**Kick-off: portable six-axis collaborative welding arm on a magnetic base**

Steel fabricators bring us seams on frames too large for a welding cell. They want an arm that they carry to the work, hold to the steel and teach by hand. They run and repair it themselves, so a failed joint must be changed on site with hand tools. We plan 1,000 a year, as a mid-priced product.

Targets:
- Payload 10 kg, torch included; reach 1,350 mm.
- Every joint at 150°/s or more. Travel at least 300° each way; 150° is enough at the elbow.
- Repeatability ±0.1 mm at the tool.
- A straight 500 mm seam from one placement, with torch and hose fitted.
- Arm without base at most 45 kg. Complete station, including a stand for training at reduced speed, at most 150 kg.
- Base and its controls within an 800 mm circle.
- IP54, among grinding dust and spatter.

It must fit:
- Tools to ISO 9409-1-50-4-M6.
- Our 350 A air-cooled MIG/MAG torch: 42 mm body, 38 mm hose.
- The existing control box: 48 V DC, 500 W typical and 2 kW for moments, with a CAN bus, through one M23 connector on the arm.
- Tool accessories on an eight-pin M8 socket: 24 V, two outputs, two digital and two analogue inputs.

Safety:
- It works beside people without a fence, and stops on contact.
- If the supply fails, every joint stops and holds, whatever the load.
- Welding current must never return through the arm, even when the base stands on the workpiece.

At work it stands upright on flat, horizontal steel. Processes and suppliers are open.

The designer's answer:

**Where the torque goes**

I start with the arm stretched level. The reach is the upper arm, the forearm and the wrist: 647 + 600.5 + 102.5 = 1,350 mm. The load alone puts 10 × 9.81 × 1.35 = 132 N m on the shoulder joint J2. With the links I estimate 274 N m there, 115 at the elbow J3 and 13.5 at J5.

A planetary gearbox with 3 arcminutes of play would let the tool move 1.2 mm at full reach, against ±0.1 mm asked. So every joint gets a strain wave gear, which also leaves room for a hollow shaft. J1 and J2 take size 32, with 433 N m peak; size 25 peaks at 204 and fails. The elbow takes size 25, since size 20 peaks at 107. At J4 the load can stand 169 mm off the axis, which is 16.6 N m before the wrist's own weight. Size 14 allows 14 on average, so J4 takes size 17.

J5 and J6 get size 14. Size 17 is 80 mm across and would not enter their 77 mm housings, and a larger wrist would load every joint behind it. The price is a load diagram: 10 kg only with its centre within 40 mm of the tool face, 7 kg to 100 mm, 4.5 kg to 200 mm. The torch needs only 4.4 N m.

The ratio is 101. At 70% efficiency the motors hold 4.3 × 101 × 0.7 = 304 N m at J2, 170 at J3 and 18 at J5. All three joints then work above the gears' rated torque (178, 87 and 10 N m) but below their allowed averages (281, 140 and 14). If the wrist also points the load outward, it stands 66 mm further out and J2 carries about 280 N m, which leaves its gear almost no margin. The slowest motors turn at 3,100 rpm, which gives 184°/s at the joint.

**An arm that folds past itself**

With both links in one plane, tubes of 110 and 78 mm would meet well before the elbow folds 150°. I set the forearm 123.5 mm to the side. The tubes then pass with 123.5 − 55 − 39 = 29.5 mm between them, and the elbow reaches 168° before the wrist meets the upper arm.

The links are 6061-T6 tubes welded to turned ends. Faces and keyholes are milled after welding, so that the joint axes come out parallel. Strength doesn't set the wall: J2's peak gives about 10 MPa in the 110 × 6 tube, where its ends are bored out to a 5.5 mm wall. Stiffness does. A 3 mm wall would save 1.1 kg and bend nearly twice as much.

Each joint is a closed module with a T-shaped housing. At one or two thousand of a size a year, a gravity die pays, and A356 takes a T6 treatment for its threads. Milling from solid would cut most of the block away. The casting needs draft, ribs instead of thick sections, and machined seats for gear, motor and bearing carrier. Flanges, carriers and shafts are turned, flat brake parts laser cut, and covers and sliding rings injection moulded.

**Changing a joint in the field**

Bolts outside the joint faces would widen every module, and bolts from inside would mean opening it. I use keyholes. Hexagon screws stand in one face, their heads pass through the other, the module twists about 10° and a spanner tightens the screws through a gap. Friction carries the torque: 12 × 7 kN × 0.15 × 62 mm = 780 N m at the shoulder against 433. At the wrist it is 110 against 70. A radial screw only keeps the twist.

A rubber band closes each spanner gap. At the turning joints its ridge also presses an acetal ring onto the housing's mouth, which keeps dust out. Covers close on foam.

**Four wires instead of sixty-six**

With the drives in the control box, six joints would need 6 × (3 motor + 2 brake + 6 encoder) = 66 wires through J1. I put a drive board in each module, so only 48 V and CAN pass on, as four wires through a central tube. A slip ring would add wearing contacts. Loose torsion wires, gripped at both ends, take the twist: a full turn over 206 mm at J1. At J5 and J6 the twist per metre is nearly double, so their wires are thinner.

The three large boards each lead up to 15 W of transistor heat through an aluminium bridge into the carrier. Each joint has absolute encoding at its output: 19 bits resolve 0.016 mm at full reach. Phase currents serve to detect contact. A small board at the tool makes the 24 V and the signals.

**Stopping without power**

A disc brake strong enough to hold needs a larger coil. A 2 W solenoid holding back a spring-loaded pin is smaller, but a pin that drops into a turning wheel would shock the gear. The wheel therefore sits between friction linings and slips. At the shoulder, with the lowest friction, 2 × 0.25 × 390 N × 18.3 mm = 3.57 N m; times 101 / 0.85 that is about 425 N m, 1.5 times the load. With the highest friction it slips at about 825 N m, only just under the gear's momentary limit of 841 and over the 780 N m that the coupling passes by friction. So the slip torque is measured and shimmed on the bench, to stay under 780 N m here and under 320 at the elbow, whose brake could reach 330.

J1 has the same module, but the magnets under it resist only about 450 N m of turning. Of the five wave washers that press the shoulder's linings, three would still let J1's brake reach 825 × 3/5 = 495 N m. It gets two, and a 1.2 mm shim fills the place of the others. It then slips at 170 to 330 N m, which is enough for a joint that bears no weight on a level base.

With six spokes, the motor may turn 60° before the pin catches. That is 0.6° at J2, or 14 mm at full reach.

**Standing on the workpiece**

Three 600 kg lever magnets carry a 15 mm steel plate. Against tipping, one magnet alone gives 5.9 kN × 0.35 m = 2,070 N m, far over J2's peak. Turning is tighter: 3 × 5.9 kN × 0.15 × 0.17 m = 450 N m, hardly more than the 433 that J1's gear allows. So J1's drive is limited to 250 N m.

Insulating only the torch would leave one sleeve between the arm and the welding current. I also part the earthed foot from the base with a 3 mm laminate plate, glass epoxy dowels and flanged bushes round the screws.

The training stand is a 20 mm steel plate, about 638 mm across its rounded corners. At rest it resists about 320 N m of tipping against 190 from the loaded arm. A hard stop could lift it, hence reduced speed. Even then J2's brake can jerk with up to 825 N m, so three M12 anchors come with the stand. They hold the plate to a concrete floor, through the three of its six holes that the magnets leave free. Whichever edge the plate tips over, one anchor stands at least 0.36 m from it, and even alone would be pulled with only 825 / 0.36 = 2.3 kN. They go in before the base is set on the plate, and they tie training to one spot. The model ends at the floor and leaves them out.

**Building it up**

Each module is finished on the bench: stator bonded in, shaft with brake and carrier lowered in, then gear, flange, wire tube, output encoder and board. The arm is stacked from the foot up, with wires led on at each coupling. For service, the cover comes off, the wires are unplugged or unscrewed and their ties cut, the bands are peeled back, the locating screws taken out, the coupling screws loosened, and the module twists out. The arm beyond it must hang in a sling first, or it could drop once the screws are loose. Its zero must then be set again. At J2 the arm is hung upright, and the sling stays on until the controller has tried the new module's brake.

The torch is clamped in a two-part aluminium block on a cranked bracket. Its hose stays outside, tied to both tubes.

**Check against the brief**

- Payload: 10 kg within 40 mm of the tool face, less beyond that. The gears of J2 and J5 have almost no margin on estimated masses, so this is to be tested. If the weighed parts push either over, links and wrist must get lighter.
- Reach: met, 1,350 mm.
- Speed: met by the drives, 180°/s at the slowest joints. With a heavy load far out, J2 may have to stay under the 150°/s asked, so that its brake can stop it (see supply failure).
- Travel: missed. The bare joints turn ±360° and the elbow ±168°, but on its base the arm meets the floor when J2 is a little past level, and the torch hose, which runs from the tool to the floor, limits every joint by its slack. J2 could turn right round only on a base taller than the 647 mm upper arm and with that arm set further out: the forearm runs just 197 − 123.5 = 73.5 mm from J1's axis, so the hanging elbow would strike the column. Does the buyer need that, or is the travel of the bare joints enough?
- Repeatability: to be tested.
- Seam: to be tested. I estimate that a well-placed 600 mm seam uses nearly all the hose's slack.
- Mass: met for the arm, 38.5 kg of 45. The station's 132 kg leave out control box and hose package; these must be weighed, as only 18 kg remain to 150.
- Base circle: met, about 700 mm over the levers. They can be switched only with J1 parked clear of them.
- IP54 and stopping on contact: to be tested. Work without a fence also needs a risk assessment of the arc, the hot torch and a hand caught in the 29.5 mm between the tubes.
- Teaching by hand: not shown. The force that leads the arm against its gears' friction must be worked out and tried.
- Tool face, torch, M23 and M8 connectors: met, with four M6 on a 50 mm circle, a 42 mm clamp, six and eight pins.
- Supply: designed for 48 V and 500 W. The 2 kW peaks are 42 A, over the socket's 28 A rating, so its heating and the real draw are to be tested. Unless its maker allows such peaks, it needs heavier contacts, or the drives a shared limit of 28 A.
- Supply failure: holding torque met on paper, with up to 14 mm of drop from J2 alone, from standstill. Swinging down at 180°/s, 10 kg at full reach carries ½ × 10 × (3.14 × 1.35)² = 90 J against 425 − 274 = 151 N m: the brake slips on by 34°, and further with the arm's own inertia. So the controller must limit J2's speed by load and reach, from a stopping angle still to be worked out. J1's brake gives 330 N m at most and its drive 250, both under the magnets' estimated 450 N m. J1 therefore starts more slowly and swings on further after a stop; how far is to be tested. The grip on painted steel is to be measured too: if it isn't well over 330 N m, thinner shims and a lower limit must bring both down, or a hard stop may turn the base. At J2 a brake set for J1 could let the arm fall, so J1's module is labelled, and the controller tries J2's brake before it accepts the joint. The motor presses the wheel against the dropped pin with 3 N m: a brake set for J1 slips at 2 × 0.4 × 156 N × 18.3 mm = 2.3 N m at most, while J2's holds at least 3.57. J2's is tried with the arm upright: level, the arm's own 274 − 132 = 142 N m could outweigh the (3 − 2.3) × 101 × 0.7 = 49 N m left at the joint and hide the slip. At J1 the brake must slip in the same trial, or the controller refuses the joint, since a brake set for J2 could reach 825 N m there and turn the base.
- Welding current: path through the base broken at the foot; insulation to be tested with spatter on it. The earth lead remains a possible path if the arm itself touches the work. So a Hall current sensor comes with the arm and clips round the earth core inside the control box, which the model leaves out. Its relay holds in a contactor in the welding power source's mains lead, over a line of its own, and drops it when current flows to earth or the sensor loses its supply. Its trip level is to be tested.
- Joint change on site: designed for spanner, keys, cutters, torque wrench and a sling; to be tested, since the wires must be drawn out and tied again.
- Cost: not costed.

Two more weak spots need trials: the life of the twisted wires, and the magnets' grip on scaled or painted steel.

design.py (build123d, millimetres) builds the pieces and their assembly, and ends with product, the parts list, where each made piece names the folder of its shop programs. Its other words: bodies: what moves as one, the first standing still; joins: how the copies of a body hold; joints: a tree, each at 0 in the pose drawn; stops: copies that meet at the end of a range; couples: gears, screws, belts and cables; cables: drawn only; order: each copy with the way it comes from, and how far; show: about six seconds of the product at work; yearly: how many are made in a year; spec: the ratings, loads, sizes and flows of such a product; drives: what moves each axis; tools: tool points with their payload; harnesses: wires and cables with their ends, holds and runs, cut to length. Part 1 of 4:

FILE: design.py
"""Six-axis collaborative welding arm, 10 kg and 1350 mm, on a magnetic base."""

import math
from collections import defaultdict
from dataclasses import dataclass
from functools import cache

from build123d import *


# ---------------------------------------------------------------- axes and pose
SHOULDER_HEIGHT = 163
UPPER_ARM = 647
FOREARM = 600.5
SHOULDER_OFFSET = 197  # J1 to the upper arm
ELBOW_OFFSET = 123.5  # upper arm back to the forearm
WRIST_OFFSET = 127.5  # forearm to J5
WRIST_HEIGHT = 102.5  # J4 to J6
TOOL_OFFSET = 94  # J5 to the tool face
POSE = {1: 8, 2: 7, 3: 0, 4: -5, 5: -51, 6: 0}  # from the upright zero pose, about each module's own z
TRAVEL = {1: 360, 2: 360, 3: 168, 4: 360, 5: 360, 6: 360}  # each way from zero. J3's module turns 360 too, and the controller stops it where the wrist would meet the upper arm
RATIO = 101  # 200 and 202 teeth, flexspline held

# ---------------------------------------------------------------- shop standards
PITCH = {2: 0.4, 2.5: 0.45, 3: 0.5, 4: 0.7, 5: 0.8, 6: 1, 8: 1.25, 10: 1.5}
CORE = {2: 1.6, 2.5: 2.05, 3: 2.5, 4: 3.3, 5: 4.2, 6: 5, 8: 6.8, 10: 8.5}
CLEAR = {2: 2.4, 2.5: 2.9, 3: 3.4, 4: 4.5, 5: 5.5, 6: 6.6, 8: 9, 10: 11}
COUNTERBORE = {3: 6, 4: 8, 5: 9.5, 6: 11}
HEAD = {2: 3.8, 2.5: 4.5, 3: 5.5, 4: 7, 5: 8.5, 6: 10, 8: 13, 10: 16}
KEY = {2: 1.5, 2.5: 2, 3: 2.5, 4: 3, 5: 4, 6: 5, 8: 6, 10: 8}
FLATS = {2.5: 5, 3: 5.5, 4: 7, 5: 8}
WASHER = {3: (6, 0.5), 4: (8, 0.8), 5: (12, 1.2)}  # hardened, captive under a hexagon head: across, thick
COUNTERSINK = {2: 4.6, 3: 6.8}  # for ISO 10642
DRILL_POINT = 140
SLIP = 0.04  # off the diameter of a pilot
CLOSE = 0.01  # off a pilot or seat that centres the wave generator or an encoder: h5 in H6, gauged
PRESS = 0.01  # onto a bearing's journal, k5
BOND = 0.05  # glue gap, on the diameter
TIGHT = 0.03  # onto the wire tube, where it is pressed into its disc
LEAD_IN = 0.5
BOARD = 1.6


@dataclass(frozen=True)
class Holes:
    """Like holes that enter a face at height z, going down, or up where way is 1."""
    size: float
    spots: tuple
    z: float
    depth: float
    way: int = -1


def polar(radius, angle):
    return radius * math.cos(math.radians(angle)), radius * math.sin(math.radians(angle))


def bolt_circle(d, count, first=0):
    return tuple(polar(d / 2, first + k * 360 / count) for k in range(count))


def thread_for(size, engaged):
    """The thread runs on past the screw's tip."""
    return engaged + 1.5 * PITCH[size]


# ---------------------------------------------------------------- keyhole couplings
@dataclass(frozen=True)
class Coupling:
    """The faces meet on z = 0. Hexagon screws stand in the side face below; the keyhole plate lies above, inside the lip."""
    name: str
    d: float
    spigot: float
    circle: float
    count: int
    first: float  # the first screw, from the locating screw on +x
    twist: float
    screw: int
    screw_length: int
    torque: float  # N m on each screw
    eye: float  # passes the hexagon head and its washer
    plate: float
    groove: float  # for the spanner
    neck: float

    lip = property(lambda c: c.plate - 1)
    band = property(lambda c: c.groove + 2)
    slot = property(lambda c: CLEAR[c.screw])
    spots = property(lambda c: bolt_circle(c.circle, c.count, c.first))
    threads = property(lambda c: Holes(c.screw, c.spots, 0, thread_for(c.screw, c.screw_length - c.plate - WASHER[c.screw][1])))


# The M5, M4 and M3 screws engage 1.8, 1.8 and 2.2 d in A356-T6. Their torques give 7, 4 and 2.5 kN: about half of what strips the thread, and 180 MPa at most under a washer.
# At a friction of 0.15 the four sizes pass 780, 320, 190 and 110 N m, over 1.5 times the peak torque about their axes, so the locating screw carries none of it.
SHOULDER_COUPLING = Coupling("Shoulder", d=148, spigot=141, circle=124, count=12, first=10, twist=11, screw=5, screw_length=18, torque=6, eye=12.5, plate=8, groove=6, neck=110)
ELBOW_COUPLING = Coupling("Elbow", d=110, spigot=103, circle=89, count=12, first=9, twist=9, screw=4, screw_length=14, torque=2.7, eye=8.5, plate=6, groove=5, neck=78)
FOREARM_COUPLING = Coupling("Forearm", d=80, spigot=75, circle=63, count=10, first=10, twist=12, screw=4, screw_length=14, torque=2.7, eye=8.5, plate=6, groove=5, neck=52)
WRIST_COUPLING = Coupling("Wrist", d=74, spigot=69, circle=59, count=10, first=11, twist=10, screw=3, screw_length=12, torque=1.3, eye=7, plate=5, groove=4, neck=50)
LOCK_SCREW, LOCK_LENGTH, LOCK_DEPTH, LOCK_NOTCH = 3, 8, 6.5, 3.2
SPIGOT_PLAY, RING_PLAY, BAND_SUNK = 0.15, 0.3, 0.4  # on the diameter
RING_DRAFT, RING_GUIDE, RING_FACE, RING_RIM, BAND_STRETCH = 1, 2.5, 2.5, 1.5, 0.015
BAND_RIDGE, BAND_SQUEEZE = 0.6, 0.4  # a ridge on the band's edge is the spring that keeps the sliding ring on the housing's mouth
FACE_SEAM, FACE_SEAM_DEPTH = 1, 0.3


# ---------------------------------------------------------------- joint modules
@dataclass(frozen=True)
class Gear:
    """Open strain wave unit with a hat flexspline and its own crossed roller bearing. Its output bolt circle is ordered to suit the flange"""
    size: int
    d: float
    length: float
    race: float
    cover: float
    teeth: float  # face width
    circle: float
    count: int
    screw: int
    screw_length: int
    out_circle: float
    out_count: int
    rated: int
    peak: int
    grams: int

    pitch_d = property(lambda g: round(2.54 * g.size, 1))
    engaged = property(lambda g: 2 * g.screw - 1)
    grip = property(lambda g: g.screw_length - g.engaged)
    o_ring = property(lambda g: g.race + 2)


@dataclass(frozen=True)
class Motor:
    """Frameless 48 V servo motor"""
    d: float
    stack: float
    winding: float  # height of each end winding
    gap_d: float
    bore: float
    torque: float
    rpm: int
    amps: float  # phase current without end: holding 10 kg at full reach, or the gear's rated torque if that is more
    grams: tuple  # stack, windings, rotor


@dataclass(frozen=True)
class Bearing:
    """Deep groove ball bearing"""
    sold_as: str
    bore: float
    d: float
    width: float

    split = property(lambda b: b.bore + 0.32 * (b.d - b.bore))


@dataclass(frozen=True)
class Clutch:
    """The ground brake wheel turns dry between two linings, bonded to the shaft's collar and to a keyed plate. Nested wave washers under a shim and a circlip press that plate.
    The slip torque is measured on the bench and at service, and set by shims in steps of 0.1"""
    d: float
    plate: float
    flats: float
    spring: tuple  # bore, across, thick, fitted height, free height
    newtons: int  # of each wave washer, as fitted
    shim: float
    clip: tuple  # DIN 471: groove, thick, back, lug, plier hole


@dataclass(frozen=True, eq=False)
class Kit:
    """Shaft ends, brake, encoders and drive board, shared by two sizes of module."""
    name: str
    bearing: Bearing
    tube_bearing: Bearing  # carries the wire tube's far end, in the shaft
    preload: int  # newtons, of the front bearing's wave washer
    clutch: Clutch
    shoulder: float
    land: float  # under the oil seal
    seal_d: float
    shaft_bore: float
    hub_circle: float
    hub_screw: int
    pilot: float
    tube: float
    grommet_bore: float
    grommet_height: float
    disc: float
    disc_screw: int
    star: float
    star_thick: float
    star_drop: float  # under the carrier
    spoke: float
    pin: float
    pin_radius: float
    solenoid: float
    solenoid_length: float
    solenoid_thread: int
    ring: float
    set_screw: int
    hub_top: float  # of the output encoder's hub, over the carrier
    retainer_circle: float
    retainer_screw: int
    retainer_at: float
    carrier: float
    carrier_screw: int
    leads_at: float
    lead_hole: float
    lead_flange: float  # how far its bush stands out round it
    board_d: float
    board_flat: float
    notch_circle: float
    spacer: float
    spacer_length: int
    spacer_circle: float
    post: int
    cap_wall: float
    slot: float
    phase_wire: str
    phases: str  # of the motor plug's pins
    sockets: dict  # reference: x, y of its middle on the board

    carrier_screw_length = property(lambda k: 4 * k.carrier_screw)
    disc_circle = property(lambda k: k.disc - 2.5 * k.disc_screw - 0.5)
    ground = property(lambda k: k.bearing.bore + PRESS)
    tube_end = property(lambda k: k.tube_bearing.bore)
    disc_hub = property(lambda k: k.tube + 4)
    disc_hub_length = property(lambda k: k.tube // 2 + 3)
    stroke = property(lambda k: k.star_thick + 0.5)
    boss = property(lambda k: k.set_screw + 1.5)  # the part of an encoder's hub that takes its set screws
    track = property(lambda k: HUB_NOSE + k.boss)  # the motor encoder's, over the rear bearing
    retainer_spots = property(lambda k: bolt_circle(k.retainer_circle, 3, k.retainer_at))


SMALL = Kit("Small", bearing=Bearing("BEARING 6802", 15, 24, 5), tube_bearing=Bearing("miniature ball bearing MR128 ZZ, 8 x 12 x 3.5", 8, 12, 3.5), preload=30,
            clutch=Clutch(d=26, plate=1, flats=15.6, spring=(17.2, 24, 0.25, 0.9, 1.75), newtons=35, shim=24, clip=(16.2, 1, 2.3, 3.8, 1.7)),
            shoulder=17, land=25, seal_d=32, shaft_bore=10.5, hub_circle=21, hub_screw=2, pilot=30, tube=9, grommet_bore=4, grommet_height=9, disc=24, disc_screw=2,
            star=44, star_thick=1.5, star_drop=5, spoke=3, pin=3, pin_radius=21, solenoid=10, solenoid_length=14, solenoid_thread=6,
            ring=24, set_screw=2, hub_top=15, retainer_circle=31, retainer_screw=2, retainer_at=90,
            carrier=6, carrier_screw=3, leads_at=152, lead_hole=8, lead_flange=2, board_d=64, board_flat=25.5, notch_circle=53, spacer=2.5, spacer_length=20, spacer_circle=50, post=3, cap_wall=2, slot=12,
            phase_wire="AWG24", phases="UUVVWW", sockets={"J1": (14, -4), "J2": (-17.5, 0), "J3": (15, 7), "J4": (5, -12), "J5": (-17.5, 14), "J6": (5, 19), "J7": (-13, -18)})
LARGE = Kit("Large", bearing=Bearing("BEARING 6805", 25, 37, 7), tube_bearing=Bearing("thin ball bearing 6702 ZZ, 15 x 21 x 4", 15, 21, 4), preload=60,
            clutch=Clutch(d=44, plate=1.5, flats=26, spring=(29, 37, 0.4, 1.3, 2.9), newtons=78, shim=40, clip=(26.6, 1.5, 3.2, 4.7, 2)),
            shoulder=28, land=45, seal_d=52, shaft_bore=19, hub_circle=37, hub_screw=4, pilot=46, tube=16, grommet_bore=5.2, grommet_height=12, disc=34, disc_screw=3,
            star=61, star_thick=2, star_drop=8, spoke=6, pin=5, pin_radius=28.5, solenoid=16, solenoid_length=22, solenoid_thread=10,
            ring=38, set_screw=3, hub_top=31, retainer_circle=47, retainer_screw=3, retainer_at=75,
            carrier=8, carrier_screw=4, leads_at=150, lead_hole=16, lead_flange=3, board_d=100, board_flat=42, notch_circle=86, spacer=3, spacer_length=40, spacer_circle=80, post=4, cap_wall=2.5, slot=20,
            phase_wire="AWG12", phases="UVW", sockets={"J1": (29, -5), "J2": (-30, 0), "J3": (29, 9), "J4": (8, -18), "J5": (-30, 22), "J6": (10, 31), "J7": (-17, -25), "J9": (-27, -13)})

RIM_SLANT = 12
BEAD, BEAD_HEIGHT = 1, 3
GASKET, GASKET_GAP, GASKET_INSET = 2, 1.4, 0.3  # foam between rim and cap, squeezed by 31%
CREASE_SLOPE = 20  # of the step from the barrel down to its nose
WEB, SEAL_WIDTH = 6, 4  # wall between gear and motor
SPIGOT = 3  # depth of pilots
MAGNET_OVERHANG, AIR_GAP, STATOR_RIM, SLOTS, POLES = 2, 0.6, 2, 18, 20
WASHER_GAP, WASHER_FREE = 0.8, 2  # the front bearing's wave washer, fitted and free
SPRING_BITE = 0.1  # wave washers are drawn so far into what they press
LINING, SHIM, CLUTCH_PLAY, CLIP_PLAY = 1, 1, 0.2, 0.1
BEARING_LIP, BEARING_PROUD, RETAINER, RETAINER_LAP = 1.5, 0.15, 1.5, 1.4  # the rear bearing's outer ring is clamped between the carrier's lip and the retainer
CORD, CORD_SEAT = 1, 0.8  # the O-ring under the gear, and the depth of its rebate in the housing
TUBE_WALL, TUBE_MOUTH = 1.5, 0.3
GROMMET_SHANK, GROMMET_WALL, WIRE_TIE = 3, 1, 2.5
DISC_THICK, DISC_SUNK, DISC_SCREWS, DISC_SCREW_LENGTH = 2, 4.5, 6, 6
HUB_SCREWS, SPOKES = 4, 6
SOLENOID_AT, READER_AT, SPACERS_AT = 30, 270, 90
LEAD_CLEAR, LEAD_CHANNEL = 3, 12  # the motor's leads pass so far outside the brake wheel, by a channel in the stator's seat where that is too narrow
RING_WIDTH, RING_GAP, HUB_NOSE, SET_SCREWS_AT = 2.5, 1, 2, (135, 225)
READER, READER_EARS, READER_EAR, READER_GAP, READER_SCREW, READER_SCREW_LENGTH = (7, 10, 13), 15, 2, 0.5, 2, 6
BRIDGE_X, BRIDGE_WIDTH, BRIDGE_Y, BRIDGE_HEAD, PAD, PAD_GAP = -8, 16, (10, 21, 36), 6, 1.2, 1  # heat bridge under the large board's transistors; y of its nose, foot and back
BRIDGE_HEIGHT, BRIDGE_SEAT, BRIDGE_SCREW, BRIDGE_SCREW_LENGTH, BRIDGE_SCREWS_AT = LARGE.spacer_length - PAD_GAP, 24, 3, 30, 26.5  # its screws stand between two rows of them
BRIDGE_HOLES = tuple((BRIDGE_SCREWS_AT, side * BRIDGE_WIDTH / 4) for side in (-1, 1))
BRIDGE_SPOTS = tuple((BRIDGE_X + across, y) for y, across in BRIDGE_HOLES)
STUD = {2.5: 4, 3: 5, 4: 6}
RIB, DRAFT, CAP_DRAFT, CAP_SCREW_LENGTH = 2.6, 2, 2, 8
CROWN, SKIRT = 2.5, 7  # the cap's raised top, and the height of the roll at its rim


@dataclass(frozen=True, eq=False)
class Module:
    """z runs along the axis toward the cap, x toward the side face; the origin is where the two axes cross."""
    name: str
    d: float
    nose: float
    face: float  # to the output flange's face
    mount: float  # to the side face
    rim: float
    top: float
    blend: float
    room: float  # bore behind the motor
    deck: float  # seat of the rear carrier
    stack: float  # seat of the stator
    slider: float  # width of the sliding ring
    springs: int  # wave washers in the brake's clutch
    post_circle: float
    post_angles: tuple
    post_length: int
    speed: int
    out: Coupling
    side: Coupling
    kit: Kit
    gear: Gear
    motor: Motor

    mouth = property(lambda m: m.out.lip + m.out.band + m.slider - m.face)
    back = property(lambda m: m.mouth + 1)  # where flange and gear meet
    seat = property(lambda m: m.back + m.gear.length)
    cam = property(lambda m: m.back + m.gear.cover + 0.5)  # front of the wave generator
    front_bearing = property(lambda m: m.back + SPIGOT - m.kit.bearing.width)
    under = property(lambda m: m.deck - SPIGOT)  # the carrier's underside
    retainer = property(lambda m: m.carrier + BEARING_PROUD)
    rear_bearing = property(lambda m: m.retainer - m.kit.bearing.width)
    star = property(lambda m: m.under - m.kit.star_drop)
    plate = property(lambda m: m.star + m.kit.star_thick + LINING)
    spring = property(lambda m: m.plate + m.kit.clutch.plate)
    shim = property(lambda m: m.spring + (m.springs - 1) * m.kit.clutch.spring[2] + m.kit.clutch.spring[3])
    clip = property(lambda m: m.shim + SHIM)
    floor = property(lambda m: m.stack - m.motor.winding - 1)
    web = property(lambda m: m.floor - WEB)
    carrier = property(lambda m: m.deck + m.kit.carrier)
    shaft_end = property(lambda m: m.retainer + m.kit.track + RING_WIDTH)
    tube_bearing = property(lambda m: m.shaft_end - m.kit.tube_bearing.width)
    board = property(lambda m: m.carrier + m.kit.spacer_length)
    well = property(lambda m: m.carrier + m.post_length)
    disc = property(lambda m: DISC_SUNK - m.face)
    tube_start = property(lambda m: m.disc - DISC_THICK + GROMMET_SHANK + 0.5)
    tube_length = property(lambda m: math.floor(m.board + BOARD - GROMMET_SHANK - 1 - m.tube_start))
    slot_length = property(lambda m: m.deck + 2)
    wire_way = property(lambda m: m.motor.d / 2 + 2.5)
    stack_top = property(lambda m: m.stack + m.motor.stack)
    lead_radius = property(lambda m: max((min(m.motor.d - STATOR_RIM, m.kit.board_d + 2) - m.kit.lead_hole) / 2, m.kit.star / 2 + LEAD_CLEAR))
    lead_spot = property(lambda m: polar(m.lead_radius, m.kit.leads_at))
    channelled = property(lambda m: 2 * m.lead_radius + m.kit.lead_hole > m.motor.d)
    side_face = property(lambda m: Plane((m.mount, 0, 0), x_dir=(0, 0, 1), z_dir=(1, 0, 0)))
    rim_plane = property(lambda m: Plane(Pos(0, 0, m.rim) * Rot(0, -RIM_SLANT, 0)))
    cap_plane = property(lambda m: Plane(Pos(0, 0, GASKET_GAP) * m.rim_plane.location))

    gear_threads = property(lambda m: Holes(m.gear.screw, bolt_circle(m.gear.circle, m.gear.count, 180 / m.gear.count), m.seat, thread_for(m.gear.screw, m.gear.engaged), 1))
    out_spots = property(lambda m: bolt_circle(m.gear.out_circle, m.gear.out_count))
    out_heads = property(lambda m: m.back - 2.5 * m.gear.screw)
    disc_threads = property(lambda m: Holes(m.kit.disc_screw, bolt_circle(m.kit.disc_circle, DISC_SCREWS), m.disc, thread_for(m.kit.disc_screw, DISC_SCREW_LENGTH - DISC_THICK), 1))
    cam_screw_length = property(lambda m: m.gear.teeth + m.kit.hub_screw + 2)
    cam_threads = property(lambda m: Holes(m.kit.hub_screw, bolt_circle(m.kit.hub_circle, HUB_SCREWS), m.cam + m.gear.teeth, thread_for(m.kit.hub_screw, m.cam_screw_length - m.gear.teeth), 1))
    deck_threads = property(lambda m: Holes(m.kit.carrier_screw, bolt_circle((m.motor.d + m.room) / 2 - 1, 4, 45), m.deck, thread_for(m.kit.carrier_screw, m.kit.carrier_screw_length - m.kit.carrier)))
    post_spots = property(lambda m: tuple(polar(m.post_circle / 2, a) for a in m.post_angles))


# The four sizes of brake are pressed with 390, 156, 70 and 35 N. At the least (friction 0.25, a warm gear of 85%) they hold 425, 170, 45 and 23 N m at the joint, 1.5 times the load at full reach.
# At the most (0.4 and 70%) they slip at 825, 330, 88 and 44 N m, under the gears' momentary limits of 841, 369, 143 and 70. The pin takes 200 N at most.
SHOULDER_MOUNT, WRIST_MOUNT = 84, 45.5
SHOULDER = Module("Shoulder", d=152, nose=148, face=SHOULDER_OFFSET - SHOULDER_MOUNT, mount=SHOULDER_MOUNT, rim=67, top=114, blend=5, room=142, deck=24, stack=-21, slider=8.5, springs=5,
                  post_circle=116, post_angles=(35, 180, 325), post_length=70, speed=180, out=SHOULDER_COUPLING, side=SHOULDER_COUPLING, kit=LARGE,
                  gear=Gear(32, d=142, length=42, race=116, cover=10, teeth=14, circle=132, count=12, screw=5, screw_length=45, out_circle=72, out_count=16, rated=178, peak=433, grams=2590),
                  motor=Motor(d=115, stack=25, winding=7, gap_d=86, bore=72, torque=4.3, rpm=3100, amps=24, grams=(560, 360, 340)))
ELBOW = Module("Elbow", d=118, nose=115, face=81, mount=66, rim=51, top=98, blend=4, room=110, deck=26, stack=-13, slider=7.5, springs=2,
               post_circle=LARGE.notch_circle, post_angles=(60, 180, 300), post_length=55, speed=220, out=ELBOW_COUPLING, side=ELBOW_COUPLING, kit=LARGE,
               gear=Gear(25, d=110, length=34, race=88, cover=9, teeth=10, circle=102, count=12, screw=4, screw_length=35, out_circle=57, out_count=16, rated=87, peak=204, grams=1230),
               motor=Motor(d=85, stack=23, winding=5.5, gap_d=63, bore=51, torque=2.4, rpm=3800, amps=13, grams=(291, 170, 191)))
INNER_WRIST = Module("Inner wrist", d=87, nose=84, face=WRIST_OFFSET - WRIST_MOUNT, mount=49, rim=38, top=66, blend=3, room=77, deck=19, stack=-5.5, slider=4.5, springs=2,
                     post_circle=SMALL.notch_circle, post_angles=(60, 180, 300), post_length=30, speed=180, out=WRIST_COUPLING, side=FOREARM_COUPLING, kit=SMALL,
                     gear=Gear(17, d=80, length=25.5, race=64, cover=7, teeth=6, circle=74, count=12, screw=3, screw_length=25, out_circle=40, out_count=8, rated=31, peak=70, grams=560),
                     motor=Motor(d=60, stack=10, winding=4.5, gap_d=43, bore=33, torque=0.5, rpm=3100, amps=3, grams=(70, 55, 55)))
OUTER_WRIST = Module("Outer wrist", d=77, nose=74, face=WRIST_HEIGHT - WRIST_MOUNT, mount=WRIST_MOUNT, rim=35, top=63, blend=2.5, room=70, deck=16, stack=-6, slider=4.5, springs=1,
                     post_circle=SMALL.notch_circle, post_angles=(60, 180, 300), post_length=30, speed=235, out=WRIST_COUPLING, side=WRIST_COUPLING, kit=SMALL,
                     gear=Gear(14, d=70, length=23.5, race=54, cover=7, teeth=6, circle=64, count=8, screw=3, screw_length=25, out_circle=40, out_count=8, rated=10, peak=36, grams=380),
                     motor=Motor(d=50, stack=8, winding=4, gap_d=35, bore=26, torque=0.25, rpm=4000, amps=2, grams=(40, 35, 32)))

# J1 has the shoulder's module, but its brake and drive stay under the 450 N m of turning that the magnets resist. With two springs its brake slips at 170 to 330 N m.
J1_SPRINGS, J1_PEAK = 2, 250
J1_FILLER = round((SHOULDER.springs - J1_SPRINGS) * LARGE.clutch.spring[2], 1)  # a shim in place of the other springs

# ---------------------------------------------------------------- links
UPPER_TUBE, UPPER_WALL = 110, 6
FORE_TUBE, FORE_WALL = 78, 5
FLARE_LENGTH, FLARE_RIM, FLARE_RISE, FLARE_RADIUS = 42, 4, 11, 14
END_LENGTH, END_SPIGOT, END_WALL, END_RIM = 26, 16, 5, 7
SOCKET_CUT, SOCKET_PLAY = 0.5, 0.05  # the tube's ends are bored out by so much a side, for the spigots
ELBOW_IN, ELBOW_OUT = ELBOW_OFFSET - ELBOW.face, 70  # the bend's two faces, from where J3 crosses the forearm's axis
BEND_HINGE = (60, 44)  # x, z of the line about which its sections fan
BEND_SKIN = ((0, 5, 110), (15, 5, 110), (30, 5, 107), (45, 4.5, 101), (60, 4, 92), (75, 4, 83), (90, 4, 80))  # angle, gap to the hinge, diameter
BEND_ROOM = ((0, 24, 72), (15, 24, 76), (30, 24, 77), (45, 24, 73), (60, 22, 66), (75, 21, 57), (90, 20, 48))
BEND_INLET = Plane((0, 0, ELBOW_IN), x_dir=(-1, 0, 0), z_dir=(0, 0, 1))
BEND_OUTLET = Plane((ELBOW_OUT, 0, 0), x_dir=(0, 0, -1), z_dir=(1, 0, 0))
UPPER_SPAN = UPPER_ARM - SHOULDER.mount - ELBOW.mount
FORE_SPAN = FOREARM - ELBOW_OUT - INNER_WRIST.mount
UPPER_LENGTH = UPPER_SPAN - FLARE_LENGTH - END_LENGTH
FORE_LENGTH = FORE_SPAN - 2 * END_LENGTH

# ---------------------------------------------------------------- magnetic base and foot
BASE_TURN, FLOOR_TURN = -POSE[1], -11
FLOOR_RADIUS, FLOOR_THICK, FLOOR_CORNER = 320, 20, 10
FLOOR_HOLE, FLOOR_HOLES = 13, bolt_circle(270, 6, 55)  # every second one is clear of the magnets and takes an M12 floor anchor
MAGNET_ANGLES = (90, 210, 330)
MAGNET_FROM, MAGNET_TO, MAGNET_WIDTH, MAGNET_HEIGHT = 90, 250, 130, 68
MAGNET_AXLE, LEVER_SHAFT, LEVER_HUB, LEVER_HUB_LENGTH, LEVER_ROD, LEVER_LENGTH, LEVER_SWING = 33, 20, 42, 40, 14, 200, 150
MAGNET_COLLAR, MAGNET_COLLAR_THICK = 58, 4
CATCH, CATCH_LENGTH, CATCH_NUT, CATCH_NUT_THICK, CATCH_AT = 14, 26, 17, 7, (38, 13)
CATCH_THREAD, CATCH_STUD, CATCH_HOLE_DEPTH = 10, 12, 15
PLATE_SIDE, PLATE_END, PLATE_THICK, PLATE_CORNER = 178, 230, 15, 4  # middle to the long and to the short edges
BASE_SCREW, MAGNET_SCREW_LENGTH, FOOT_SCREW_LENGTH = 10, 30, 35
BASE_WASHER_BORE, BASE_WASHER_D, BASE_WASHER = 10.5, 20, 2  # ISO 7089
MAGNET_SCREWS = ((205, -36), (205, 36))
PLATE_HOLES = tuple(tuple((Rot(0, 0, a) * Pos(x, y)).position)[:2] for a in MAGNET_ANGLES for x, y in MAGNET_SCREWS)
FOOT_D, FOOT_FLANGE, FOOT_BORE, FOOT_FACE = 220, 16, 104, SHOULDER_HEIGHT - SHOULDER.face
FOOT_BOLTS = bolt_circle(190, 4)
FOOT_DOWELS, FOOT_DOWEL, FOOT_DOWEL_LENGTH, FOOT_SLOT = bolt_circle(190, 2, 120), 8, 24, 10
FOOT_DOWEL_GROUND, FOOT_DOWEL_HOLE = FOOT_DOWEL + 0.03, FOOT_DOWEL + 0.1  # tight in the base plate, free in the foot
INSULATOR_D, INSULATOR, INSULATOR_PLAY = FOOT_D + 6, 3, 0.2  # its rim stands out, so that spatter doesn't bridge it
BUSH_D, BUSH_LENGTH, BUSH_FLANGE_D, BUSH_FLANGE, BUSH_HOLE = 12.7, 18, 24, 2, 13
INLET_AT, INLET_HEIGHT, INLET_SEAT, INLET_SPOT, INLET_THREAD, INLET_PITCH, INLET_STUB = 25, 33, 72, 27, 20, 1.5, 12
FOOT_LEDGE, FOOT_LEDGE_BORE, EARTH_AT, EARTH_SCREW, EARTH_SCREW_LENGTH, EARTH_LUG = 8, 80, INLET_AT + 180, 4, 8, 0.8
EARTH_SPOT = polar((FOOT_BORE + FOOT_LEDGE_BORE) / 4, EARTH_AT)
FOOT_TOP = Plane((0, 0, FOOT_FACE), x_dir=(0, 1, 0), z_dir=(0, 0, 1))
INLET = Plane((*polar(INLET_SEAT, INLET_AT), INLET_HEIGHT), x_dir=(0, 0, 1), z_dir=(*polar(1, INLET_AT), 0))

# ---------------------------------------------------------------- tool end; z = 0 on the face of J6's flange
TOOL_FACE = OUTER_WRIST.face - TOOL_OFFSET
ADAPTER, ADAPTER_BORE, ADAPTER_SPIGOT, ADAPTER_SCREW, ADAPTER_SCREW_LENGTH = 7, 46, 1.5, 3, 12
TOOL_ROOM, TOOL_FLOOR = 52, -25
ISO_D, ISO_HEIGHT, ISO_RECESS, ISO_DEPTH, ISO_CIRCLE, ISO_DOWEL = 63, 6, 31.5, 6, 50, 6  # ISO 9409-1-50-4-M6
ISO_THREADS = Holes(6, bolt_circle(ISO_CIRCLE, 4, 45), TOOL_FACE, 8.5, 1)
ADAPTER_THREADS = Holes(ADAPTER_SCREW, bolt_circle(60, WRIST_COUPLING.count, WRIST_COUPLING.first + 180 / WRIST_COUPLING.count), -ADAPTER, thread_for(ADAPTER_SCREW, ADAPTER_SCREW_LENGTH - ADAPTER))
OUTLET_AT, OUTLET_Z, OUTLET_SEAT, OUTLET_SPOT, OUTLET_THREAD, OUTLET_PITCH, OUTLET_STUB = 119, -15, 36, 12, 8, 1, 8
OUTLET = Plane((*polar(OUTLET_SEAT, OUTLET_AT), OUTLET_Z), x_dir=(0, 0, 1), z_dir=(*polar(1, OUTLET_AT), 0))
TOOL_BOARD_D, TOOL_BOARD_TURN, TOOL_SPACER, TOOL_SPACER_LENGTH = 49, OUTLET_AT - 90, 2.5, 6
TOOL_SPACER_RADIUS, TOOL_SPACER_ANGLES = 20.5, (80, 180, 340)
TOOL_THREADS = Holes(TOOL_SPACER, tuple(polar(TOOL_SPACER_RADIUS, a) for a in TOOL_SPACER_ANGLES), TOOL_FLOOR, thread_for(TOOL_SPACER, STUD[TOOL_SPACER]))
TOOL_BOARD_HOLES = tuple(polar(TOOL_SPACER_RADIUS, a - TOOL_BOARD_TURN) for a in TOOL_SPACER_ANGLES)
TOOL_SOCKETS = {"J1": (3, -16), "J2": (-6, -15), "J3": (0, 7)}

# ---------------------------------------------------------------- torch; x along J6, y up, origin on the tool face
TORCH_FLANGE, TORCH_PILOT, TORCH_SCREW_LENGTH, TORCH_SCREW_SEAT = 12, 4, 12, 5
BRACKET_THICK, BRACKET_WIDTH, BRACKET_FOOT, BRACKET_HEEL, BRACKET_BLEND = 20, 26, 32, 9, 12
BRACKET_SCREW, BRACKET_SCREW_LENGTH, BRACKET_SCREW_SEAT, BRACKET_SCREWS = 5, 16, 4, ((0, -8), (0, 8))
BRACKET_SLOT, BRACKET_SLOT_LENGTH = 12, 76
CLAMP_AT, TORCH_TILT = (129, -150), 11
KNEE, LEG_END, LAP, LAP_SCREWS = 80, 32, 36, (43, 57)  # from the torch's axis
LAP_DOWEL, LAP_DOWEL_LENGTH, LAP_DOWEL_HOLE, LAP_DOWELS = 4, 10, 7, ((-8, LEG_END + 5), (8, LEG_END + LAP - 5))
CLAMP, CLAMP_WIDTH, CLAMP_HEIGHT, CLAMP_GAP, CLAMP_CORNER, CLAMP_SCREWS, CLAMP_SCREW_LENGTH, CLAMP_SCREW_SEAT = BRACKET_WIDTH, 68, 27, 1, 6, 27, 20, 11
BRACKET_THREADS = Holes(BRACKET_SCREW, tuple((y, x) for x, y in BRACKET_SCREWS), TORCH_FLANGE, thread_for(BRACKET_SCREW, BRACKET_SCREW_LENGTH + BRACKET_SCREW_SEAT - TORCH_FLANGE), 1)
CLAMP_THREADS = Holes(BRACKET_SCREW, ((-CLAMP_SCREWS, 0), (CLAMP_SCREWS, 0)), -CLAMP_GAP / 2, thread_for(BRACKET_SCREW, CLAMP_SCREW_LENGTH - CLAMP_SCREW_SEAT))
HANDLE, HANDLE_REAR, NUT, NUT_FROM, NUT_TO, COLLAR, COLLAR_TO = 42, -125, 47, 18, 62, 32, 80
HANDLE_SEAM, HANDLE_SCREW, HANDLE_SCREW_AT = 0.6, 6, -30
NECK, NECK_STRAIGHT, NECK_RADIUS, NECK_BEND, NECK_END = 17, 170, 70, 31, 22
NOZZLE, NOZZLE_LENGTH, STICK_OUT = 27, 78, 10
HOSE, TIE_WIDTH, TIE_THICK = 38, 8, 1.5
TORCH = Pos(*CLAMP_AT) * Rot(0, 0, TORCH_TILT)
NOZZLE_SEAT = Pos(NECK_STRAIGHT, NECK_RADIUS) * Rot(0, 0, NECK_BEND) * Pos(NECK_END, -NECK_RADIUS) * Rot(0, 90, 0)

UP = (Align.CENTER, Align.CENTER, Align.MIN)
DOWN = (Align.CENTER, Align.CENTER, Align.MAX)


# ================================================================ features that many pieces share
def eased(corners):
    """An outline's corners (a, b) or (a, b, ease), ease a chamfer or, if negative, a radius.
    Gives points (a, b, radius): where the radius isn't 0 an arc leads to the point, positive for a left turn."""
    points = []
    for before, corner, after in zip([corners[-1], *corners], corners, [*corners[1:], corners[0]]):
        ease = corner[2] if len(corner) > 2 else 0
        if not ease:
            points.append((*corner[:2], 0))
            continue
        here = Vector(*corner[:2])
        come, go = (here - Vector(*before[:2])).normalized(), (Vector(*after[:2]) - here).normalized()
        turn = math.atan2(come.cross(go).Z, come.dot(go))
        reach = ease if ease > 0 else -ease * math.tan(abs(turn) / 2)
        start, end = here - come * reach, here + go * reach
        points += [(start.X, start.Y, 0), (end.X, end.Y, 0 if ease > 0 else math.copysign(ease, turn))]
    return points


def outline(corners, plane=Plane.XY):
    points = eased(corners)
    with BuildSketch(plane) as sketch:
        with BuildLine():
            for start, end in zip([points[-1], *points], points):
                if end[2]:
                    RadiusArc(start[:2], end[:2], -end[2])
                elif math.dist(start[:2], end[:2]) > 1e-6:
                    Line(start[:2], end[:2])
        make_face()
    return sketch.sketch


def turned(profile):
    """The solid that a profile of (radius, z) corners gives about z."""
    with BuildPart() as solid:
        revolve(outline(profile, Plane.XZ), Axis.Z)
    return solid.part


def ring_profile(bore, d, z0, z1, ease=0):
    return [(bore / 2, z0, ease), (d / 2, z0, ease), (d / 2, z1, ease), (bore / 2, z1, ease)]


def drilled_depth(size, depth):
    """To the tip of the tap drill."""
    return depth + 1.6 * PITCH[size] + CORE[size] / 2 / math.tan(math.radians(DRILL_POINT / 2))


def tap(holes, plane=Plane.XY):
    """Cuts blind threads, each with the end of its drilled hole."""
    r, core, end = holes.size / 2, CORE[holes.size] / 2, holes.depth + 1.6 * PITCH[holes.size]
    steps = [(0, 0), (r, 0), (r, holes.depth), (core, holes.depth), (core, end), (0, drilled_depth(holes.size, holes.depth))]
    hole = turned([(radius, holes.z + holes.way * depth) for radius, depth in steps])
    add([plane.location * Pos(x, y) * hole for x, y in holes.spots], mode=Mode.SUBTRACT)


def drill(d, spots, z0, z1, plane=Plane.XY):
    with Locations(*[plane.location * Pos(x, y, (z0 + z1) / 2) for x, y in spots]):
        Cylinder(d / 2, abs(z1 - z0), mode=Mode.SUBTRACT)


def recess_profile(c):
    r = c.spigot / 2
    return [(0, 0), (r, 0), (r, c.lip - LEAD_IN), (r + 2 * LEAD_IN, c.lip + LEAD_IN), (0, c.lip + LEAD_IN)]


def cut_side_face(c, plane, blind=True):
    """The half of a coupling that carries the screws: recess, notch for the locating screw, threads."""
    add(plane.location * turned(recess_profile(c)), mode=Mode.SUBTRACT)
    with Locations(plane.location * Pos(c.d / 2, 0)):
        Box(c.d - c.spigot + 2, LOCK_NOTCH, c.plate, align=UP, mode=Mode.SUBTRACT)
    if blind:
        tap(c.threads, plane)
    else:
        drill(c.screw, c.spots, -2 * c.screw_length, 0, plane)


def cut_keyholes(c, z):
    """The other half, with its face at z: keyholes, and the thread for the locating screw in the plate's edge."""
    with BuildSketch(Plane.XY.offset(z)) as keyholes:
        for k in range(c.count):
            angle = c.first + k * 360 / c.count
            SlotArc(Edge.make_circle(c.circle / 2, start_angle=angle, end_angle=angle + c.twist), c.slot)
            with Locations(polar(c.circle / 2, angle + c.twist)):
                Circle(c.eye / 2)
    extrude(keyholes.sketch, c.plate + 0.5, dir=(0, 0, 1), mode=Mode.SUBTRACT)
    tap(Holes(LOCK_SCREW, ((0, z + c.plate / 2),), c.spigot / 2, LOCK_DEPTH), Plane.YZ)


def keyhole_plate_profile(c, z):
    r = (c.spigot - SPIGOT_PLAY) / 2
    return [(r, z, LEAD_IN), (r, z + c.plate), (c.neck / 2, z + c.plate), (c.neck / 2, z + c.plate + c.groove), (r, z + c.plate + c.groove)]


# ================================================================ pieces of a joint module
def slanted_circle(radius, mode=Mode.ADD):
    """What the slanted rim cuts from a cylinder."""
    return Ellipse(radius / math.cos(math.radians(RIM_SLANT)), radius, mode=mode)


@cache
def housing_skin(m):
    """Barrel and side branch, blended; a crease steps down to the nose, and a bead edges the slanted rim."""
    r, nose, branch, slope = m.d / 2, m.nose / 2, m.side.d / 2, math.tan(math.radians(CREASE_SLOPE))
    shift, end = m.d / 25, m.mount + m.side.lip
    with BuildPart() as relief:
        add(turned(ring_profile(m.nose, m.d + 6, m.mouth - 1, 0)))
        with Locations((-shift, 0, m.mouth + 1)):
            add(turned([(0, 0), (nose - shift, 0), (nose - shift + m.d * slope, m.d), (0, m.d)]), mode=Mode.SUBTRACT)
        with Locations(Plane.YZ):  # the crease runs round the root of the branch
            Cylinder(branch + m.blend + 0.5, end, align=UP, mode=Mode.SUBTRACT)
    with BuildPart() as bead:
        for depth, radius in ((-1, r + BEAD), (BEAD_HEIGHT / 2, r + BEAD), (BEAD_HEIGHT + 1, r - BEAD)):
            with BuildSketch(Plane(Pos(0, 0, -depth) * m.rim_plane.location)):
                slanted_circle(radius)
        loft(ruled=True)
    with BuildPart() as skin:
        with Locations((0, 0, -m.d)):
            Cylinder(r, 2 * m.d, rotation=(0, 0, 180), align=UP)
        with Locations(Plane.YZ):
            Cylinder(branch, end, rotation=(0, 0, 90), align=UP)
        fillet(skin.edges().filter_by(GeomType.BSPLINE), m.blend)
        split(bisect_by=Plane.XY.offset(m.mouth))
        add(relief.part, mode=Mode.SUBTRACT)
        add(bead.part)
        split(bisect_by=m.rim_plane, keep=Keep.BOTTOM)
    return skin.part


def front_bores(m):
    """Diameter and floor of each step, from the mouth inward: gear, O-ring, grease room, oil seal, shaft."""
    return [(m.gear.d, m.seat), (m.gear.o_ring + 2 * CORD, m.seat + CORD_SEAT), (m.gear.race, m.web), (m.kit.seal_d, m.web + SEAL_WIDTH), (m.kit.land + 2, m.floor)]


def rear_bores(m):
    """From the rim inward: carrier, stator, end winding."""
    return [(m.room, m.deck), (m.motor.d + BOND, m.stack), (m.motor.d - STATOR_RIM, m.floor)]


def stepped(bores, start):
    steps = [(0, start)]
    for d, z in bores:
        steps += [(d / 2, steps[-1][1]), (d / 2, z)]
    return [*steps, (0, steps[-1][1])]


@cache
def side_pockets(m):
    """The cast pockets between the hub, ribs and rim of the side face. The die maker rounds their corners"""
    c, lean = m.side, math.tan(math.radians(DRAFT))
    hub, rim, deep = c.d / 7, c.circle / 2 - c.screw - RIB, c.d / 6
    rings = ((0, hub, deep, 0), (hub + RIB, rim, deep, RIB), (rim + RIB, c.spigot / 2 - RIB, c.screw + 1, 3 * c.screw))
    with BuildPart() as pockets:
        for inner, outer, depth, rib in rings:
            with BuildPart(mode=Mode.PRIVATE) as ring:
                add(turned([(inner and inner + depth * lean, -depth), (outer - depth * lean, -depth), (outer + c.lip * lean, c.lip), (inner and inner - c.lip * lean, c.lip)]))
                if rib:
                    root, crest = rib / 2 + (depth + 1) * lean, rib / 2 - (c.lip + 1) * lean
                    section = outline([(-root, -depth - 1), (root, -depth - 1), (crest, c.lip + 1), (-crest, c.lip + 1)], Plane.YZ.offset(inner - 2))
                    blade = extrude(section, outer - inner + 3, dir=(1, 0, 0), mode=Mode.PRIVATE)
                    with PolarLocations(0, c.count, c.first):
                        add(blade, mode=Mode.SUBTRACT)
            add(m.side_face.location * ring.part)
        Cylinder(m.room / 2 + 3.5, 2 * m.d, rotation=(0, 0, 180), mode=Mode.SUBTRACT)  # their floors follow the barrel
    return pockets.part


def housing(m):
    with BuildPart() as part:
        add(housing_skin(m))
        add(side_pockets(m), mode=Mode.SUBTRACT)
        add(turned(stepped(front_bores(m), m.mouth)), mode=Mode.SUBTRACT)
        add(turned(stepped(rear_bores(m), m.top)), mode=Mode.SUBTRACT)
        for d, z, way in ((m.gear.d, m.mouth, 1), (m.kit.seal_d, m.web, 1), (m.motor.d + BOND, m.deck, -1)):  # lead-ins
            add(turned([(0, z), (d / 2 + LEAD_IN, z), (d / 2, z + way * LEAD_IN), (0, z + way * LEAD_IN)]), mode=Mode.SUBTRACT)
        cut_side_face(m.side, m.side_face)
        with BuildSketch(m.side_face):  # wire slot, into the room behind the motor
            SlotCenterPoint((m.slot_length / 2, 0), (0, 0), m.kit.slot)
        extrude(amount=m.wire_way - m.mount, mode=Mode.SUBTRACT)
        if m.channelled:
            drill(LEAD_CHANNEL, [m.lead_spot], m.stack_top, m.deck)
        tap(m.gear_threads)
        tap(m.deck_threads)
    return part.part


def cap_dome(m, wall):
    low = m.rim - m.d / 2 * math.tan(math.radians(RIM_SLANT)) - 2
    r, top, round_off = m.d / 2 - wall, m.top - wall, round(m.d / 24)
    edge = r - (top - CROWN - low) * math.tan(math.radians(CAP_DRAFT))
    crown = edge + 0.6 * wall - round_off - 0.5
    return turned([(0, low), (r, low), (edge, top - CROWN, wall - round_off), (crown, top - CROWN), (crown - CROWN, top, wall - 4), (0, top)])


def cap_wells(m, wall):
    """The three screw wells; with the wall, the bosses round them."""
    r, floor = HEAD[m.kit.post] / 2 + 0.5 + 0.75 * wall, m.well + m.kit.cap_wall - wall
    well = turned([(0, floor), (r, floor, -0.45 - wall / 3), (r + (m.top + 1 - floor) * math.tan(math.radians(1)), m.top + 1), (0, m.top + 1)])
    return [Pos(x, y) * well for x, y in m.post_spots]


def cap_skin(m):
    with BuildPart() as skin:
        add(cap_dome(m, 0))
        split(bisect_by=m.cap_plane)
        for height, inset in ((0, 0), (SKIRT - 3, 0.2), (SKIRT - 1.5, 0.6), (SKIRT - 0.5, 1.4), (SKIRT, 3)):
            with BuildSketch(Plane(Pos(0, 0, height) * m.cap_plane.location)):
                slanted_circle(m.d / 2 + BEAD - inset)
        loft(ruled=True)
        add(cap_wells(m, 0), mode=Mode.SUBTRACT)
        drill(CLEAR[m.kit.post], m.post_spots, m.well, m.top)
    return skin.part


def cap_room(m):
    with BuildPart() as room:
        add(cap_dome(m, m.kit.cap_wall))
        for height, inset in ((-1, 0.5), (SKIRT - 3, 0.7), (SKIRT - 1, 3.5)):  # the roll is cored, so that it doesn't sink
            with BuildSketch(Plane(Pos(0, 0, height) * m.cap_plane.location)):
                slanted_circle(m.d / 2 + BEAD - m.kit.cap_wall - inset)
        loft(ruled=True)
        add(cap_wells(m, m.kit.cap_wall), mode=Mode.SUBTRACT)
    return room.part


def cap(m):
    with BuildPart() as part:
        add(cap_skin(m))
        add(cap_room(m), mode=Mode.SUBTRACT)
    return part.part


def gasket(m):
    with BuildPart() as part:
        with BuildSketch():
            slanted_circle(m.d / 2 + BEAD - GASKET_INSET)
            slanted_circle(m.room / 2 + GASKET_INSET, Mode.SUBTRACT)
        extrude(amount=GASKET)
    return part.part


def flange_profile(m):
    k, c, pocket = m.kit, m.out, m.front_bearing - WASHER_GAP
    collar, pilot = (c.spigot - SPIGOT_PLAY) / 2, (k.pilot - CLOSE) / 2
    return [(k.disc / 2 + 0.2, -m.face, 0.3), *keyhole_plate_profile(c, -m.face), (collar, m.back, 0.3), (pilot, m.back), (pilot, m.back + SPIGOT, LEAD_IN),
            (k.bearing.d / 2, m.back + SPIGOT, 0.3), (k.bearing.d / 2, pocket), (k.disc_hub / 2, pocket), (k.disc_hub / 2, m.disc), (k.disc / 2 + 0.2, m.disc)]


def flange(m):
    with BuildPart() as part:
        revolve(outline(flange_profile(m), Plane.XZ), Axis.Z)
        cut_keyholes(m.out, -m.face)
        drill(CLEAR[m.gear.screw], m.out_spots, -m.face, m.back)
        drill(COUNTERBORE[m.gear.screw], m.out_spots, -m.face, m.out_heads)
        tap(m.disc_threads)
        add(turned(ring_profile(m.out.neck - 2 * FACE_SEAM, m.out.neck, -m.face, FACE_SEAM_DEPTH - m.face)), mode=Mode.SUBTRACT)
    return part.part


def shaft_profile(m):
    k, front, rear, pocket = m.kit, m.front_bearing + 0.5, m.shaft_end, m.tube_bearing - 0.5
    bore, journal, shoulder, land, drum = k.shaft_bore / 2, k.ground / 2, (k.shoulder - CLOSE) / 2, k.land / 2, (m.motor.bore - BOND) / 2
    nose, collar, lining = m.stack - MAGNET_OVERHANG - LEAD_IN, m.stack + m.motor.stack + MAGNET_OVERHANG, m.star - LINING
    groove, groove_from, groove_to, hub_seat = k.clutch.clip[0] / 2, m.clip - CLIP_PLAY, m.clip + k.clutch.clip[1], (k.bearing.bore - CLOSE) / 2
    return [(bore, front), (journal, front, LEAD_IN), (journal, m.back + SPIGOT), (shoulder, m.back + SPIGOT, 0.3), (shoulder, m.cam_threads.z), (land, m.cam_threads.z, 0.3),
            (land, nose), (max(land, drum - LEAD_IN), nose), (drum, nose + LEAD_IN), (drum, collar), (drum + 1.5, collar), (drum + 1.5, lining, 0.3), (shoulder, lining),
            (shoulder, groove_from), (groove, groove_from), (groove, groove_to), (shoulder, groove_to), (shoulder, m.rear_bearing, 0.3), (journal, m.rear_bearing),
            (journal, m.retainer - 0.2), (hub_seat, m.retainer - 0.2), (hub_seat, rear, 0.3), (k.tube_bearing.d / 2, rear, 0.3), (k.tube_bearing.d / 2, pocket), (bore, pocket)]


def shaft(m):
    k = m.kit
    with BuildPart() as part:
        revolve(outline(shaft_profile(m), Plane.XZ), Axis.Z)
        tap(m.cam_threads)
        with Locations((0, 0, m.plate - LINING / 2)), GridLocations(k.clutch.flats + k.shoulder, 0, 2, 1):  # two flats key the pressure plate
            Box(k.shoulder, k.shoulder, m.carrier - m.plate, align=UP, mode=Mode.SUBTRACT)
    return part.part


def carrier_profile(m):
    k, pilot = m.kit, (m.motor.d + BOND - 2 * CLOSE) / 2
    seat, lip, room, roof = k.bearing.d / 2, k.bearing.d / 2 - RETAINER_LAP, k.clutch.shim / 2 + 1.25, m.rear_bearing - BEARING_LIP
    return [(room, m.under, 0.3), (pilot, m.under, LEAD_IN), (pilot, m.deck), (m.room / 2 - 1, m.deck, 0.3), (m.room / 2 - 1, m.carrier, 0.3),
            (seat, m.carrier, 0.3), (seat, m.rear_bearing), (lip, m.rear_bearing), (lip, roof), (room, roof)]


def reader_place(k):
    return Rot(0, 0, READER_AT) * Pos(k.ring / 2 + READER_GAP + READER[0] / 2, 0)

def carrier_threads(m):
    """Size and places of the through threads: cap posts, board spacers, bearing retainer, encoder head, brake solenoid, heat bridge."""
    k = m.kit
    ears = tuple(tuple((reader_place(k) * Pos(0, side * READER_EARS / 2)).position)[:2] for side in (-1, 1))
    return [(k.post, m.post_spots), (k.spacer, bolt_circle(k.spacer_circle, 3, SPACERS_AT)), (k.retainer_screw, k.retainer_spots), (READER_SCREW, ears),
            (k.solenoid_thread, (polar(k.pin_radius, SOLENOID_AT),)), *[(BRIDGE_SCREW, BRIDGE_SPOTS)] * (k is LARGE)]


def carrier(m):
    with BuildPart() as part:
        revolve(outline(carrier_profile(m), Plane.XZ), Axis.Z)
        split(bisect_by=Plane.YZ.offset(m.wire_way), keep=Keep.BOTTOM)  # the wires climb past this flat
        drill(CLEAR[m.kit.carrier_screw], m.deck_threads.spots, m.deck, m.carrier)
        drill(m.kit.lead_hole, [m.lead_spot], m.under, m.carrier)
        for size, spots in carrier_threads(m):
            drill(size, spots, m.under, m.carrier)
    return part.part


def bearing_retainer(k):
    with BuildPart() as part:
        with BuildSketch() as plate:
            Circle(k.bearing.d / 2 + 0.3)
            with PolarLocations(k.retainer_circle / 4, 3, k.retainer_at):
                SlotCenterToCenter(k.retainer_circle / 2, CLEAR[k.retainer_screw] + 4)
            fillet(plate.vertices().filter_by(lambda v: math.hypot(v.X, v.Y) < k.bearing.d / 2 + 1), 2)
            Circle(k.bearing.d / 2 - RETAINER_LAP, mode=Mode.SUBTRACT)
        extrude(amount=RETAINER)
        drill(CLEAR[k.retainer_screw], k.retainer_spots, 0, RETAINER)
    return part.part


def make_heat_bridge():
    (nose, foot, back), top = BRIDGE_Y, BRIDGE_HEIGHT
    with BuildPart() as part:
        extrude(outline([(foot, 0), (back, 0), (back, top), (nose, top), (nose, top - BRIDGE_HEAD, LEAD_IN), (foot, top - BRIDGE_HEAD, -6.5)]), BRIDGE_WIDTH / 2, both=True)
        drill(CLEAR[BRIDGE_SCREW], BRIDGE_HOLES, 0, -top, Plane.XZ)
        drill(COUNTERBORE[BRIDGE_SCREW], BRIDGE_HOLES, -BRIDGE_SEAT, -top, Plane.XZ)
    return part.part


def star_corners(k):
    root, corners = k.clutch.d / 2 + 2, []
    for n in range(SPOKES):
        for x, y, ease in ((root, -k.spoke / 2, -1), (k.star / 2, -k.spoke / 2, -0.5), (k.star / 2, k.spoke / 2, -0.5), (root, k.spoke / 2, -1)):
            corner = Vector(x, y).rotate(Axis.Z, n * 360 / SPOKES)
            corners.append((corner.X, corner.Y, ease))
    return corners


def brake_wheel(k):
    with BuildPart() as part:
        extrude(outline(star_corners(k)), k.star_thick, dir=(0, 0, 1))
        Hole((k.shoulder + CLUTCH_PLAY) / 2)
    return part.part


def pressure_plate(k):
    with BuildPart() as part:
        with BuildSketch():
            Circle(k.clutch.d / 2)
        extrude(amount=k.clutch.plate)
        with BuildSketch():
            Circle((k.shoulder + CLUTCH_PLAY) / 2)
            Rectangle(k.clutch.flats + CLUTCH_PLAY, k.clutch.d, mode=Mode.INTERSECT)
        extrude(amount=k.clutch.plate, mode=Mode.SUBTRACT)
    return part.part


def wire_tube_profile(m):
    """Both ends are stepped: one shoulder stops on the disc, the other carries the bearing and the output encoder."""
    k, front, rear = m.kit, m.disc + m.kit.disc_hub_length - m.tube_start, m.tube_bearing - m.tube_start
    r, bore, pressed, seat = k.tube / 2, k.tube / 2 - TUBE_WALL, (k.tube_end + TIGHT) / 2, (k.tube_end - CLOSE) / 2
    return [(bore, 0, TUBE_MOUTH), (pressed, 0, 0.3), (pressed, front), (r, front), (r, rear), (seat, rear), (seat, m.tube_length, 0.3), (bore, m.tube_length, TUBE_MOUTH)]


def wire_tube(m):
    with BuildPart() as part:
        revolve(outline(wire_tube_profile(m), Plane.XZ), Axis.Z)
    return part.part


def disc_profile(k):
    bore, hub = k.tube_end / 2, (k.disc_hub - SLIP) / 2
    return [(bore, -DISC_THICK), (k.disc / 2, -DISC_THICK, 0.3), (k.disc / 2, 0, 0.3), (hub, 0), (hub, k.disc_hub_length, LEAD_IN), (bore, k.disc_hub_length)]


def tube_disc(k):
    spots = bolt_circle(k.disc_circle, DISC_SCREWS)
    with BuildPart() as part:
        revolve(outline(disc_profile(k), Plane.XZ), Axis.Z)
        drill(CLEAR[k.disc_screw], spots, -DISC_THICK, 0)
        with Locations(*[(x, y, -DISC_THICK) for x, y in spots]):
            Cone(COUNTERSINK[k.disc_screw] / 2, 0, COUNTERSINK[k.disc_screw] / 2, align=UP, mode=Mode.SUBTRACT)
    return part.part


def board_notch(k):
    return FLATS[k.post] + 2.5


def drive_board(k):
    with BuildPart() as part:
        with BuildSketch():
            Circle(k.board_d / 2)
            with Locations((k.board_flat, 0)):
                Rectangle(k.board_d, k.board_d, align=(Align.MIN, Align.CENTER), mode=Mode.SUBTRACT)
            with PolarLocations(k.notch_circle / 2 + 10, 3, 60):  # for the cap posts
                SlotCenterToCenter(20, board_notch(k), mode=Mode.SUBTRACT)
            Circle(k.tube_end / 2, mode=Mode.SUBTRACT)
            with PolarLocations(k.spacer_circle / 2, 3, SPACERS_AT):
                Circle(k.spacer / 2 + 0.1, mode=Mode.SUBTRACT)
        extrude(amount=BOARD)
    return part.part


def sliding_ring_hollow(m):
    """Where the housing's nose is wider than the coupling, the ring flares out to it and is hollow underneath."""
    return [((m.nose - BAND_SUNK) / 2 - RING_FACE, 0), ((m.out.spigot + RING_PLAY) / 2, m.slider - RING_GUIDE)] * (m.nose > m.out.d)


def sliding_ring_profile(m):
    """It slides on the housing's mouth with its face at z = 0."""
    inner, wide, narrow = (m.out.spigot + RING_PLAY) / 2, (m.nose - BAND_SUNK) / 2, (m.out.d - BAND_SUNK) / 2
    draft, hollow = m.slider * math.tan(math.radians(RING_DRAFT)), sliding_ring_hollow(m)
    rim = [(wide - draft * RING_RIM / m.slider, RING_RIM)] if hollow else []
    return [*(hollow[::-1] or [(inner, 0)]), (wide, 0), *rim, (narrow - draft, m.slider, 0.2), (inner + draft, m.slider, 0.2)]


def sliding_ring(m):
    with BuildPart() as part:
        revolve(outline(sliding_ring_profile(m), Plane.XZ), Axis.Z)
    return part.part


def band_profile(c):
    """As moulded: the whole section lies further in than it sits, and is thicker by what the stretch takes off.
    On its seat the crest meets the middle of the sliding ring's back, and the outside lies just under the lip."""
    seat, outer = (c.spigot - SPIGOT_PLAY) / 2, (c.d - BAND_SUNK) / 2
    ridge, crest = ((c.spigot + RING_PLAY) / 2 + outer) / 2, c.band + BAND_SQUEEZE
    edge, bore, swell = crest - BAND_RIDGE, round(seat / (1 + BAND_STRETCH), 1), math.sqrt(1 + BAND_STRETCH)
    fitted = [(seat, 0), (outer, 0), (outer, edge), (ridge + BAND_RIDGE, edge), (ridge + 0.2, crest), (ridge - 0.2, crest), (ridge - BAND_RIDGE, edge), (seat, edge)]
    return [(bore + (r - seat) * swell, z * swell) for r, z in fitted]


def band(c):
    with BuildPart() as part:
        revolve(outline(band_profile(c), Plane.XZ), Axis.Z)
    return part.part


# ================================================================ links
def tube_end_profile(c, d, wall, length):
    """A keyhole plate at one end, a spigot into the tube at the other."""
    collar, spigot, bore = c.lip + c.band, d / 2 - wall + SOCKET_CUT - SOCKET_PLAY / 2, c.neck / 2 - END_RIM
    flare = [(c.d / 2, collar + FLARE_RIM, -3), (d / 2, collar + FLARE_RIM + FLARE_RISE, -FLARE_RADIUS)] if c.d > d + 10 else [(c.d / 2, collar + FLARE_RIM)] * (c.d > d)
    mouth = d / 2 - wall - END_WALL
    inside = [(mouth, length + END_SPIGOT, LEAD_IN), (mouth, length), (bore, collar + END_WALL), (bore, 0, 1)] if mouth > bore else [(mouth, length + END_SPIGOT, LEAD_IN), (mouth, 0, 1)]
    return [inside[-1], *keyhole_plate_profile(c, 0), ((c.spigot - SPIGOT_PLAY) / 2, collar), (c.d / 2, collar, 0.3), *flare, (d / 2, length), (spigot, length), (spigot, length + END_SPIGOT, 1), *inside[:-1]]


FLARE = (SHOULDER_COUPLING, UPPER_TUBE, UPPER_WALL, FLARE_LENGTH)
UPPER_END = (ELBOW_COUPLING, UPPER_TUBE, UPPER_WALL, END_LENGTH)
FORE_END = (FOREARM_COUPLING, FORE_TUBE, FORE_WALL, END_LENGTH)


def tube_end(c, d, wall, length):
    with BuildPart() as part:
        revolve(outline(tube_end_profile(c, d, wall, length), Plane.XZ), Axis.Z)
        cut_keyholes(c, 0)
    return part.part


def make_upper_arm_flare():
    return tube_end(*FLARE)


def make_upper_arm_end():
    return tube_end(*UPPER_END)


def make_forearm_end():
    return tube_end(*FORE_END)


def arm_tube_profile(d, wall, length):
    bore, socket, deep = d / 2 - wall, d / 2 - wall + SOCKET_CUT, END_SPIGOT + 1
    return [(socket, 0, LEAD_IN), (d / 2, 0), (d / 2, length), (socket, length, LEAD_IN), (socket, length - deep), (bore, length - deep), (bore, deep), (socket, deep)]


def arm_tube(d, wall, length):
    with BuildPart() as part:
        revolve(outline(arm_tube_profile(d, wall, length), Plane.XZ), Axis.Z)
    return part.part


def make_upper_arm_tube():
    return arm_tube(UPPER_TUBE, UPPER_WALL, UPPER_LENGTH)


def make_forearm_tube():
    return arm_tube(FORE_TUBE, FORE_WALL, FORE_LENGTH)


def bend_body(rows, past=0):
    """Round sections fanned through a right angle, with a straight end toward each face."""
    x, z = BEND_HINGE
    planes = [Plane(Pos(x, 0, z) * Rot(0, -angle, 0) * Pos(-gap - d / 2, 0)) for angle, gap, d in rows]
    with BuildPart() as body:
        for plane, row in zip(planes, rows):
            with BuildSketch(plane):
                Circle(row[2] / 2)
        loft()
        with Locations(planes[0]):
            Cylinder(rows[0][2] / 2, ELBOW_IN + ELBOW_COUPLING.lip + past - z, align=UP)
        with Locations(planes[-1]):
            Cylinder(rows[-1][2] / 2, ELBOW_OUT + FOREARM_COUPLING.lip + past - x, align=DOWN)
    return body.part


def make_elbow_bend():
    with BuildPart() as part:
        add(bend_body(BEND_SKIN))
        add(bend_body(BEND_ROOM, 1), mode=Mode.SUBTRACT)
        cut_side_face(ELBOW_COUPLING, BEND_INLET)
        cut_side_face(FOREARM_COUPLING, BEND_OUTLET)
    return part.part
